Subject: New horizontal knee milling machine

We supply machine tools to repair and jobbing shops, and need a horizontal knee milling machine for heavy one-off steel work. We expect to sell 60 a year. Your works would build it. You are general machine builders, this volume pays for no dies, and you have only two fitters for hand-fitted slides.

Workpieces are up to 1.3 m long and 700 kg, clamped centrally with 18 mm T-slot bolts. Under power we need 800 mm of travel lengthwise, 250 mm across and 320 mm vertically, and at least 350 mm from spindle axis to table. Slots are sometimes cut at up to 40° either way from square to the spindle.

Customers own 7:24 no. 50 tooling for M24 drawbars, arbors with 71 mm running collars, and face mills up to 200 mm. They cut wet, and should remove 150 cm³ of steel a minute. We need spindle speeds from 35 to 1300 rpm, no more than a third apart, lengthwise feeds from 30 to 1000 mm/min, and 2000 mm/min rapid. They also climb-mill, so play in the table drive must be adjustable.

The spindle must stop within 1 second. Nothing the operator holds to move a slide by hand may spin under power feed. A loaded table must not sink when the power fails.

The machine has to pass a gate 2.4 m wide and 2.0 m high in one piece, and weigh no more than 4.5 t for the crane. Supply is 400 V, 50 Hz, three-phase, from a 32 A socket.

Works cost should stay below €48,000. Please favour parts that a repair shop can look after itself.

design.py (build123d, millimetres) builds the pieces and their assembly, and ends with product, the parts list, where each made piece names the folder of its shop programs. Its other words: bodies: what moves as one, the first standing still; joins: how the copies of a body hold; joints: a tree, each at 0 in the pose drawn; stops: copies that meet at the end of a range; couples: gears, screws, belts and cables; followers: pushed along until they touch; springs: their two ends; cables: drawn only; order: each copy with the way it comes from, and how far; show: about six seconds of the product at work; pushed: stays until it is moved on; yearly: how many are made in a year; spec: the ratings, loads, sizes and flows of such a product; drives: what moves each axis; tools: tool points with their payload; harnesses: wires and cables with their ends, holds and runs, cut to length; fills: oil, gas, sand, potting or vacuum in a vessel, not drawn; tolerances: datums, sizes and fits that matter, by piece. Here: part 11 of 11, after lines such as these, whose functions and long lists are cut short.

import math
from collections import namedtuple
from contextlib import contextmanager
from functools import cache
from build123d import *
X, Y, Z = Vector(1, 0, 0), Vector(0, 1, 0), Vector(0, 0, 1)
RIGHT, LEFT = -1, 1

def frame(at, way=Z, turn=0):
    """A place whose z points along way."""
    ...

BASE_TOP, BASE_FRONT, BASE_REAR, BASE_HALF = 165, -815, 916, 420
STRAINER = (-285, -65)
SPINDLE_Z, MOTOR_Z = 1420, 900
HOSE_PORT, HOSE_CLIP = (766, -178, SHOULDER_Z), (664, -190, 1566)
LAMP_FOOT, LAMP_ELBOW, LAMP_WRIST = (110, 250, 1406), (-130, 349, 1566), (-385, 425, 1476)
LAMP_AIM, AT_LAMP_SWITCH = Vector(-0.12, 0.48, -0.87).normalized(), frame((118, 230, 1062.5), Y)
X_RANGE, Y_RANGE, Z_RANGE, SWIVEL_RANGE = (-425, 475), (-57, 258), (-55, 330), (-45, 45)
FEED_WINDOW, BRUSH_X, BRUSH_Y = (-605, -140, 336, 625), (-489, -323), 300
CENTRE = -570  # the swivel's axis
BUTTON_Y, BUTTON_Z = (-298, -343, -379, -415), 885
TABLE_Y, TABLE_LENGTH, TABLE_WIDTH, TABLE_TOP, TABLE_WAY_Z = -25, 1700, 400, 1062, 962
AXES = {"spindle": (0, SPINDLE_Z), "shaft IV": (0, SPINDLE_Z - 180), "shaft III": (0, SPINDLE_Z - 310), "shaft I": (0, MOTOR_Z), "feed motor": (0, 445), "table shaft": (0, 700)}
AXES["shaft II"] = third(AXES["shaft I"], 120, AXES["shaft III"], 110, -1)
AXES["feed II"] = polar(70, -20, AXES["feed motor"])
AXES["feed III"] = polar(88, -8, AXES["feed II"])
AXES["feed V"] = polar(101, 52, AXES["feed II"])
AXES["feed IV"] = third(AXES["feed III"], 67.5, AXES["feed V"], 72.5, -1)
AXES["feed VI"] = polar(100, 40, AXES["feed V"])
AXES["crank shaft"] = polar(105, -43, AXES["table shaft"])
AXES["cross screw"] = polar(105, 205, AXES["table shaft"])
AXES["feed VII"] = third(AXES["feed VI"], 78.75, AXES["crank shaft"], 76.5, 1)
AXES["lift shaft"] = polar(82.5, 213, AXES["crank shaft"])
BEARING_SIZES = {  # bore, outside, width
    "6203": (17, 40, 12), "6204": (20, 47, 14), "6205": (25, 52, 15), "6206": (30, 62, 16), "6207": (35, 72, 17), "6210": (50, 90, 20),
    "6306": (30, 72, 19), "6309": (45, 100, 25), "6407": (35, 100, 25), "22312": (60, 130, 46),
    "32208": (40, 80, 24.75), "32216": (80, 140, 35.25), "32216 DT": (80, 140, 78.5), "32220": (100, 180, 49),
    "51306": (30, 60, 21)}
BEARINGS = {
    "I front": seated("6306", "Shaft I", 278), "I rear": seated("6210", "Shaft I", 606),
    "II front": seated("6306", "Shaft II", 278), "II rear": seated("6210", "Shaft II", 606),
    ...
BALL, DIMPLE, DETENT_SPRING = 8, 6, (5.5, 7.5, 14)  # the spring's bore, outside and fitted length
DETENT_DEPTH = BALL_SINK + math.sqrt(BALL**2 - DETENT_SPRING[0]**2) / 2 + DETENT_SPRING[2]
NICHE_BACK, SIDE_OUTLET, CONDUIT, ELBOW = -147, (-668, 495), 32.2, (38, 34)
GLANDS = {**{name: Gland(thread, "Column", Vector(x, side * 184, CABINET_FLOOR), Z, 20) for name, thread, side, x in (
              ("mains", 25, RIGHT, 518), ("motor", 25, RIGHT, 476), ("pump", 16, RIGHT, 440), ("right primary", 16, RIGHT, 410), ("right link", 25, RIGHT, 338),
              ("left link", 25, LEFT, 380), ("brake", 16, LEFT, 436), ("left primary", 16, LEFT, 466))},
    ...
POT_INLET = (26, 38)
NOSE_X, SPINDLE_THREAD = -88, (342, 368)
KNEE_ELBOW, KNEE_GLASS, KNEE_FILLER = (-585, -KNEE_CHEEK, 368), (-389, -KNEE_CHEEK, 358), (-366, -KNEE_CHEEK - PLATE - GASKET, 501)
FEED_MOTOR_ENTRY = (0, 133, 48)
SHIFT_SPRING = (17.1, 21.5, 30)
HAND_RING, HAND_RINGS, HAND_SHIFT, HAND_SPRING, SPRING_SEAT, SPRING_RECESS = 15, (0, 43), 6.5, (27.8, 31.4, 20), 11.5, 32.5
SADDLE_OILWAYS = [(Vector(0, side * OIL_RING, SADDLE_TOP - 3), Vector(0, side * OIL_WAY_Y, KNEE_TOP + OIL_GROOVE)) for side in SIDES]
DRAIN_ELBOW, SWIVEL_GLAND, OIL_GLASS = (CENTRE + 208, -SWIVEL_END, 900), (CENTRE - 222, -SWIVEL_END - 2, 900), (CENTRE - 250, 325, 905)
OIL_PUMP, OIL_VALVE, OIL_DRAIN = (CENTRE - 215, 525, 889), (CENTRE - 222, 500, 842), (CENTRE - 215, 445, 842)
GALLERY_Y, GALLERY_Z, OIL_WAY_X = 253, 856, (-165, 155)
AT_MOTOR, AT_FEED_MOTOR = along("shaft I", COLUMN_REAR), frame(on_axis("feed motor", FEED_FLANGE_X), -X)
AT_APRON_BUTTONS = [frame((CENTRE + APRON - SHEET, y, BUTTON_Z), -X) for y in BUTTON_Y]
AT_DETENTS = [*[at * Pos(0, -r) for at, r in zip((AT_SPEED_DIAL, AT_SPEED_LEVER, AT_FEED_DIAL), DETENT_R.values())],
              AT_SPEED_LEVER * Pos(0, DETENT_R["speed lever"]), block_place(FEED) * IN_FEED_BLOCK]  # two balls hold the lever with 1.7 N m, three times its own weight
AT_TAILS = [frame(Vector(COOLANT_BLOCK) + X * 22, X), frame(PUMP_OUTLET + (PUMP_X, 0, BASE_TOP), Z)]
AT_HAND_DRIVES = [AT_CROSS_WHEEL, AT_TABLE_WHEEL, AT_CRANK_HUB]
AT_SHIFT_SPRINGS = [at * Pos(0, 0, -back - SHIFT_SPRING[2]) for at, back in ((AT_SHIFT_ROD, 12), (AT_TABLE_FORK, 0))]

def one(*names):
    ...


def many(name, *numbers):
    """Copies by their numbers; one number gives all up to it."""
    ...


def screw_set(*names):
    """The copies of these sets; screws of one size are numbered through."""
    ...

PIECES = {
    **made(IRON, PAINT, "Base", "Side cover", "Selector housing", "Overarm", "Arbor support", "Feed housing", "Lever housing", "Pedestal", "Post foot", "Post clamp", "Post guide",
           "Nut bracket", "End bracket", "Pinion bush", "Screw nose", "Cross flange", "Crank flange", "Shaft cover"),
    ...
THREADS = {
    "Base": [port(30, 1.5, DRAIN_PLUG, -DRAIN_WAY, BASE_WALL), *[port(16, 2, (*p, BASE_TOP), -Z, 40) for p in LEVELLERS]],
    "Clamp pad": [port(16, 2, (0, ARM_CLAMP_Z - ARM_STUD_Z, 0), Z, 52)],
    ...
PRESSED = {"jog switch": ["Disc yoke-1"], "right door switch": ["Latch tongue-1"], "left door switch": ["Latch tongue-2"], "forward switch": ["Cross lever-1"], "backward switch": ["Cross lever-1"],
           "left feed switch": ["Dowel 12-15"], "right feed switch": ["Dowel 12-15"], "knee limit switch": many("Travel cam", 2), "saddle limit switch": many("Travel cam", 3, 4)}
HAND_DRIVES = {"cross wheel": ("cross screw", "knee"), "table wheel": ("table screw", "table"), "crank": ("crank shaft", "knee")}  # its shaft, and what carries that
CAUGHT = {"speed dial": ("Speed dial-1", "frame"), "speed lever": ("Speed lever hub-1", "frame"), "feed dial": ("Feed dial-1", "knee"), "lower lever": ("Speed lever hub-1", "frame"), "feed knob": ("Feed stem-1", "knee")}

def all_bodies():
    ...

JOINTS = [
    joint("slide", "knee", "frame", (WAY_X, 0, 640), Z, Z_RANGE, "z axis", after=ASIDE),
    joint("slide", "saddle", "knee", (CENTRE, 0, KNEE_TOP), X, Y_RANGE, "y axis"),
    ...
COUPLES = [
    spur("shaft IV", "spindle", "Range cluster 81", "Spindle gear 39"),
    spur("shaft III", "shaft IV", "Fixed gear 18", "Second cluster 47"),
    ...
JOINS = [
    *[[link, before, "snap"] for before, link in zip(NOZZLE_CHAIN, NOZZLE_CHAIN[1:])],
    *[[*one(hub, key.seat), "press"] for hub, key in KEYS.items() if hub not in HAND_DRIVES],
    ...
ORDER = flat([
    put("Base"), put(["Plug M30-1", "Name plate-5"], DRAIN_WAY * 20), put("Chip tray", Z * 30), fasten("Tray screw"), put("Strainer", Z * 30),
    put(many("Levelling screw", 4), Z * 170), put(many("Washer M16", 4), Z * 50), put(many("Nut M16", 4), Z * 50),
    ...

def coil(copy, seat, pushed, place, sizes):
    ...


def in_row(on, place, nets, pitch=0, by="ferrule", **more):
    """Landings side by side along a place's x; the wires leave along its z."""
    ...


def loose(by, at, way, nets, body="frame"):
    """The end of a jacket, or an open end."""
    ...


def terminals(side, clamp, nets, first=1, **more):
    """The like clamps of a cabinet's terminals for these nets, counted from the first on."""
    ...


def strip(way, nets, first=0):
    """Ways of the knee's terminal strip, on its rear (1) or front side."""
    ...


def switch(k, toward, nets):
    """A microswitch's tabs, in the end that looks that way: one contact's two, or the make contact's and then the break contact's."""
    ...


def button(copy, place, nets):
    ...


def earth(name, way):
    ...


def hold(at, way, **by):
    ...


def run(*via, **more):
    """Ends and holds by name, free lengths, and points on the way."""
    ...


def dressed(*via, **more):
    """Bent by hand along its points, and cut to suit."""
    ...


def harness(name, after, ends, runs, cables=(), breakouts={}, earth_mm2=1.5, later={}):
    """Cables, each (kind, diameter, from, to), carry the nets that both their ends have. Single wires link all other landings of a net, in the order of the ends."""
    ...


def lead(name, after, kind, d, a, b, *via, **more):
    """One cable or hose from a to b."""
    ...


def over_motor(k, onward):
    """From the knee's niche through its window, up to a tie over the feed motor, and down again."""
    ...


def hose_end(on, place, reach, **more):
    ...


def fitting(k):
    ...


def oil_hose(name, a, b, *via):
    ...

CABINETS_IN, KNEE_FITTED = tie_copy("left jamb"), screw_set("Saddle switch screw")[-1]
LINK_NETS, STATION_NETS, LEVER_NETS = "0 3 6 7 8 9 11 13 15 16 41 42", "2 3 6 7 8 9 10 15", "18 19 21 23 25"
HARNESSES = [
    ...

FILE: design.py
    harness("Lamp supply", CABINETS_IN, {"x": terminals(LEFT, "c", "0 50", 20), "box": in_row("Lamp switch-1", AT_LAMP_SWITCH * frame((0, 31, 14), Y), "0 50", 3, "screw")},
            [run("x", 225, (315, 205, 312), (230, 205, 320), "lamp 2", 243, "lamp 1", 200, (222, 262, 700), (205, 294, 716), "lamp", 360, (88, 286, 750), (100, 255, 900), "box")],
            [("2x1.5 oil-resistant cable", 8, "x", "box")], later={"box": "Lamp switch-1"}),
    lead("Lamp cord", "Lamp switch-1", "2x1.5 cable", 7, in_row("Lamp switch-1", AT_LAMP_SWITCH * frame((0, -31, 14), -Y), "0 51", 3, "screw"), in_row("Lamp foot-1", frame(Vector(LAMP_FOOT) - Z * 5, -Z), "0 51", 3, "lead"), 350, (110, 310, 1260)),
    *[harness(name + " door switch wires", CABINETS_IN, {"x": terminals(side, "d", nets), "switch": switch(k, X, nets)},
              [dressed("x", (300, side * 172, 332), (235, side * 172, 340), (235, side * 205, 385), (235, side * 205, 534), (210, side * 205, 534), (215, side * 250, 540), (240, side * 320, 545), "switch")])
      for name, side, k, nets in (("Right", RIGHT, 2, "4 5"), ("Left", LEFT, 3, "1 2"))],
    harness("Swivel conduit", "Small pane-1",
            {"x": terminals(RIGHT, "c", "PE 5 6 7 8 9 15 18 19 21 23 25"), "earth": earth("Swivel", -Y),
             **{key: button(copy, at, nets) for key, copy, at, nets in zip(("rapid", "start", "stop", "halt"), [*many("Button barrel", 6, 5, 4), "Stop barrel-2"], AT_APRON_BUTTONS[::-1], ("6 15", "8 9", "6 7", "5 6"))},
             "right": switch(7, -Z, "23 21 18 27"), "left": switch(6, -Z, "23 19 27 25")},
            [dressed("x", (340, -215, 318), (320, -225, 286), "swivel 3", (215, -250, 290), "swivel 2", "swivel 1", (208, -295, 585), (185, -305, 600), (103, -305, 600), "elbow 1"),
             run("elbow 1", 1580, (62, -400, 455), (-230, -535, 298), (-662, -602, 512), (-744, -614, 760), "conduit gland", cover="conduit 24"),
             dressed("conduit gland", (-788, -424, 903), "y 1", "y 2", "y 3", "y 4", (-780, -270, 898), (-780, -110, 890), "y 5"), dressed("y 1", (-756, -423, 895), (-755, -423, 868), "earth"),
             *[dressed(f"y {k + 1}", key) for k, key in enumerate(("rapid", "start", "stop", "halt", "right"))], dressed("y 5", (-780, 0, 857), "left")],
            breakouts={**{f"y {k + 1}": hold((-764, y + 8, 906), Y) for k, y in enumerate(BUTTON_Y[::-1])}, "y 5": hold((-775, -50, 858), Y)}),
    harness("Knee conduit", "Small pane-1",
            {"x power": terminals(RIGHT, "c", "16 41 42 U2 V2 W2 PE", 18), "x control": terminals(RIGHT, "d", LEVER_NETS), "control": strip(1, LEVER_NETS + " 41 42", 7), "power": strip(1, "PE U2 V2 W2 16 18"), "earth": earth("Knee", X)},
            [dressed("x power", (400, -215, 320), "y 1"), dressed("x control", (367, -200, 312), "y 1"),
             dressed("y 1", (370, -300, 287), "feed 2", (215, -305, 290), "feed 1", (198, -305, 392), (103, -305, 392), "elbow 2"),
             run("elbow 2", 1160, (64, -390, 238), (-126, -440, 202), (-440, -395, 196), (-636, -296, 252), "elbow 3", cover="conduit 24"),
             dressed("elbow 3", Vector(KNEE_ELBOW) - Y * ELBOW[0], (-585, -185, 368), (-556, -165, 410), "y 2", "y 3", (-556, -160, 557), "control"), dressed("y 2", "earth"), dressed("y 3", "power")],
            breakouts={"y 1": hold((385, -250, 295), Y), "y 2": hold((-556, -160, 430), Z), "y 3": hold((-556, -160, 472), Z)}),
    lead("Feed motor cable", KNEE_FITTED, "4x1.5 rubber cable", 11, strip(-1, "PE U2 V2 W2"), in_row("Feed motor housing-1", AT_FEED_MOTOR * frame(FEED_MOTOR_ENTRY, -Z), "PE U2 V2 W2", 2, "screw"),
         465, (-665, -172, 440), (-662, -150, 385), (-665, -112, 320), (-625, -95, 232), (-630, -20, 275)),
    harness("Travel switch cables", KNEE_FITTED, {"knee": switch(8, -Y, "16 17"), "x": strip(-1, "16 17 18"), "saddle": switch(9, -X, "17 18")},
            [run("x", 330, (-655, -170, 490), (-652, -140, 440), (-648, -122, 370), (-636, -124, 308), "limit 1", 201, "limit 2", 201, "limit 3", 160, (-45, -120, 292), "knee"),
             run("x", 300, (-660, -180, 500), *over_motor(1, 365), (-660, 125, 497), (-662, 205, 492), (-683, 218, 540), "limit 4", 140, (-660, 210, 660), "limit 5", 120, "saddle")],
            [("2x0.75 oil-resistant cable", 5, *ends) for ends in (("knee", "x"), ("x", "saddle"))]),
    harness("Clutch cable", "Clutch brush-2",
            {"x": strip(-1, "41 42"), "jacket": loose("strip", (-535, 282, 592), X, "41 42", "knee"),
             **{key: in_row(f"Clutch brush-{k + 1}", frame((x + 16, BRUSH_Y - 14.4, AXES["feed VI"][1]), X, 90), net, by="spade 6.3") for k, (key, x, net) in enumerate(zip(("rapid", "feed"), BRUSH_X, ("42", "41")))}},
            [run("x", 380, (-680, -185, 545), (-676, -185, 485), *over_motor(2, 435), (-671, 125, 497), (-672, 225, 497), (-680, 262, 545), (-665, 282, 590), "clutches", 79, "jacket"),
             dressed("jacket", "y", (-440, 286, 580), "rapid"), dressed("y", (-275, 286, 592), "feed")],
            [("2x1.5 oil-resistant cable", 8, "x", "jacket")], {"y": hold((-460, 284, 592), X)}, later={"x": KNEE_FITTED}),
    harness("Cross lever cable", screw_set("Lever switch screw")[-1],
            {"x": strip(-1, LEVER_NETS, 7), "jacket": loose("strip", GLANDS["lever"].at + Z * 24, Z, LEVER_NETS, "knee"), "forward": switch(4, -Z, "25 19 18 26"), "backward": switch(5, -Z, "25 21 26 23")},
            [run("x", 340, (-680, -172, 525), (-680, -168, 475), *over_motor(3, 195), (-700, 110, 500), "lever 1", 230, (-815, 120, 480), (-850, 135, 435), (-885, 150, 445), "lever", 35, "jacket"),
             dressed("jacket", (-885, 152, 539), (-885, 190, 545), "y", "forward"), dressed("y", (-822, 238, 570), (-820, 242, 600), "backward")],
            [("5x0.75 oil-resistant cable", 8, "x", "jacket")], {"y": hold((-868, 228, 552), (1, 1, 0))}, later={"x": KNEE_FITTED, "lever": "@lever housing"}),
    oil_hose("Oil delivery hose", fitting(6), fitting(7), 380, (-295, 70, 375), (-270, -60, 356), (-234, -170, 378)),
    oil_hose("Feed gear oil hose", fitting(8), fitting(11), 180, (-200, -175, 575), "oil 3", 195, "oil 4", 112, (-160, 125, 655)),
    oil_hose("Clutch room oil hose", fitting(9), fitting(12), 235, (-275, -168, 590), "oil 1", 241, "oil 2", 175, (-690, -140, 632), (-718, -128, 695)),
    oil_hose("Lift bevel oil hose", fitting(10), fitting(13), 235, (-385, -175, 482), (-424, -135, 545)),
    lead("Coolant hose", screw_set("Clip screw")[-1], "grey braided PVC hose", 20, hose_end("Hose tail-2", AT_TAILS[1], 10), hose_end("Hose tail-1", AT_TAILS[0], 10, fitted_in_place=True),
         1460, (880, -40, 400), (868, -188, 700), (845, -195, 920), (790, HOSE_PORT[1], 1130), Vector(HOSE_PORT) - Z * 140, HOSE_PORT, "hose clip", 440, (600, -188, 1597), (440, -184, 1601)),
]

# The drain hose, from the socket of the swivel's elbow into the strainer: body, point, direction
DRAIN_HOSE = [("swivel", Vector(DRAIN_ELBOW) + Vector(0, -30, -42), -Z), ("knee", (-342, -590, 567), (0.15, -0.25, -1)), ("frame", (-236, -648, 350), (0.65, -0.2, -0.75)),
              ("frame", (30, -660, 200), (1, 0.15, -0.25)), ("frame", (200, -460, 228), (0, 1, 0.1)), ("frame", (-26, -300, 226), (-1, 0.3, 0)), ("frame", (-230, -250, 205), (-1, 0.35, -0.1)),
              ("frame", (STRAINER[0], STRAINER[1] - 105, BASE_TOP + POT_INLET[0]), Y)]

SPINDLE_RPM, RAPID = 373, 2300 / 60
FEED_MOTOR_PARTS = one("Feed motor housing", "Feed motor shaft")
product = {
    "name": "Horizontal knee milling machine",
    "yearly": 60,
    "pieces": {name: {**piece, **({"threads": THREADS[name]} if name in THREADS else {})} for name, piece in PIECES.items()},
    "bodies": all_bodies(),
    "joins": JOINS,
    "joints": JOINTS,
    "stops": [{"joint": name, "at": at, "between": between} for name, travel, pairs in (
        ("z axis", Z_RANGE, [one("Dowel 40", "Column")] * 2),
        ("y axis", Y_RANGE, [one("Nut bracket", "Knee")] * 2),
        ("x axis", X_RANGE, [["End bracket-2", "Swivel-1"], ["End bracket-1", "Swivel-1"]])) for at, between in zip(travel, pairs)],
    "couples": COUPLES,
    "followers": [*[{"joint": name, "between": [f"Pump plunger-{k}", f"Pump eccentric-{k}"], "toward": 1} for k, name in ((1, "pump plunger"), (2, "knee plunger"))],
                  {"joint": "table lever", "between": one("Table lever post", "Trip dog"), "pushed": True},
                  *[{"joint": name, "between": one(own, by), "toward": way} for name, own, by, way in (
                      ("shift rod", "Shift cam", "Cross lever", 1), ("rocker", "Rocker", "Shift rod", -1), ("bell crank", "Bell crank", "Table cam", 1), ("table fork", "Table fork", "Bell crank", 1))],
                  *[{"joint": f"{name} detent", "between": [f"Detent ball-{k + 1}", caught], "toward": 1} for k, (name, (caught, _)) in enumerate(CAUGHT.items())],
                  *[{"joint": name, "between": [f"Switch plunger-{k + 1}", *by], "toward": 1} for k, (name, by) in enumerate(PRESSED.items())]],
    "springs": [*[coil(f"Detent spring-{k + 1}", on, f"{name} detent", at * Pos(0, 0, -DETENT_DEPTH), DETENT_SPRING) for k, ((name, (_, on)), at) in enumerate(zip(CAUGHT.items(), AT_DETENTS))],
                coil("Shift spring-1", "knee", "rocker", AT_SHIFT_SPRINGS[0], SHIFT_SPRING), coil("Shift spring-2", "swivel", "table fork", AT_SHIFT_SPRINGS[1], SHIFT_SPRING),
                *[coil(f"Hand spring-{k + 1}", shaft, name, at * Pos(0, 0, SPRING_SEAT), HAND_SPRING) for k, ((name, (shaft, _)), at) in enumerate(zip(HAND_DRIVES.items(), AT_HAND_DRIVES))]],
    "drives": [
        {"joint": "spindle", "by": one("Main motor housing", "Main motor shaft"), "rated": 254, "peak": 500, "speed": 6 * SPINDLE_RPM, "brake": True},
        {"joint": "x axis", "by": FEED_MOTOR_PARTS, "rated": 20000, "peak": 26000, "speed": RAPID, "brake": False},
        {"joint": "y axis", "by": FEED_MOTOR_PARTS, "rated": 12000, "peak": 20000, "speed": RAPID, "brake": False, "with": "x axis"},  # one motor serves the three axes in turn, each through its own jaw clutch
        {"joint": "z axis", "by": FEED_MOTOR_PARTS, "rated": 33000, "peak": 45000, "speed": RAPID / 3, "brake": True, "with": "x axis"},
    ],
    "tools": [{"on": "Table-1", "at": [CENTRE, TABLE_Y, TABLE_TOP], "payload_kg": 800}, {"on": "Spindle-1", "at": [NOSE_X, 0, SPINDLE_Z], "payload_kg": 20}],
    "fills": [{"in": "Base-1", "of": "water", "litres": 60}, {"in": "Column-1", "of": "mineral oil", "litres": 20}, {"in": "Knee-1", "of": "mineral oil", "litres": 6.5}],
    "cables": [{"d": POT_INLET[1], "finish": "#3c8c64 plastic", "through": [[body, list(Vector(p)), list(Vector(way).normalized())] for body, p, way in DRAIN_HOSE]}],  # a hose, cut from the roll and pushed in at both ends
    "harnesses": HARNESSES,
    "tolerances": {**{housing: {"features": [{"at": list(Vector(b.at) + b.way * 6), "d": BEARING_SIZES[b.code][1], "size": "JS7"}
                                             for name, b in BEARINGS.items() if b.housing == housing and b.way.X and name != "cross thrust"]}
                      for housing in ("Column", "Knee", "Feed housing")},
                   "together": [["Table", "End bracket"], ["Column", "Base"], ["Saddle", "Nut bracket"], ["Lever housing", "Lever gland"]]},  # the dowels' holes are reamed once the pieces are aligned
    "order": ORDER,
    "show": [
        {"move": {"x axis": -300, "y axis": 150}, "seconds": 1},
        {"move": {"z axis": 220, "spindle": 360}, "seconds": 1},
        {"move": {"x axis": 350, "spindle": 2160}, "seconds": 3, "steady": True},
        {"move": {"x axis": 0, "y axis": 0, "z axis": 0}, "seconds": 1.5},
    ],
    "spec": {
        "size": [2626, 2159, 1806],
        "grams": 3850000,
        "volts": 400,
        "watts": 14200,
        "loads": [{"joint": "spindle", "newton_metres": 254}, {"on": "Spindle-1", "newtons": 14000, "way": [0, 1, 0], "at": [NOSE_X, 0, SPINDLE_Z]},  # 11 kW in the gear drawn; 1400 N m in the lowest, on a face mill of 200
                  *[{"on": "Table-1", "newtons": newtons, "way": list(way), "at": [CENTRE, TABLE_Y, TABLE_TOP]} for newtons, way in ((20000, Y), (12000, -X), (8000, -Z))]],  # the feeds
        "flows": [{"of": "oil", "bar": 3, "in": [OIL_PUMP[0], GALLERY_Y, OIL_PUMP[2] - 10], "out": list(Vector(outlet) + X * CENTRE), "bore": 3}  # from the hand pump to the ways
                  for outlet in (*[(x, GALLERY_Y, TABLE_WAY_Z - 5) for x in OIL_WAY_X], *[lower + (upper - lower) / 20 for upper, lower in SADDLE_OILWAYS])],
        "mates": [["Spindle-1", "BT50 spindle"], ["Table-1", "T-slot 18"]],
    },
}
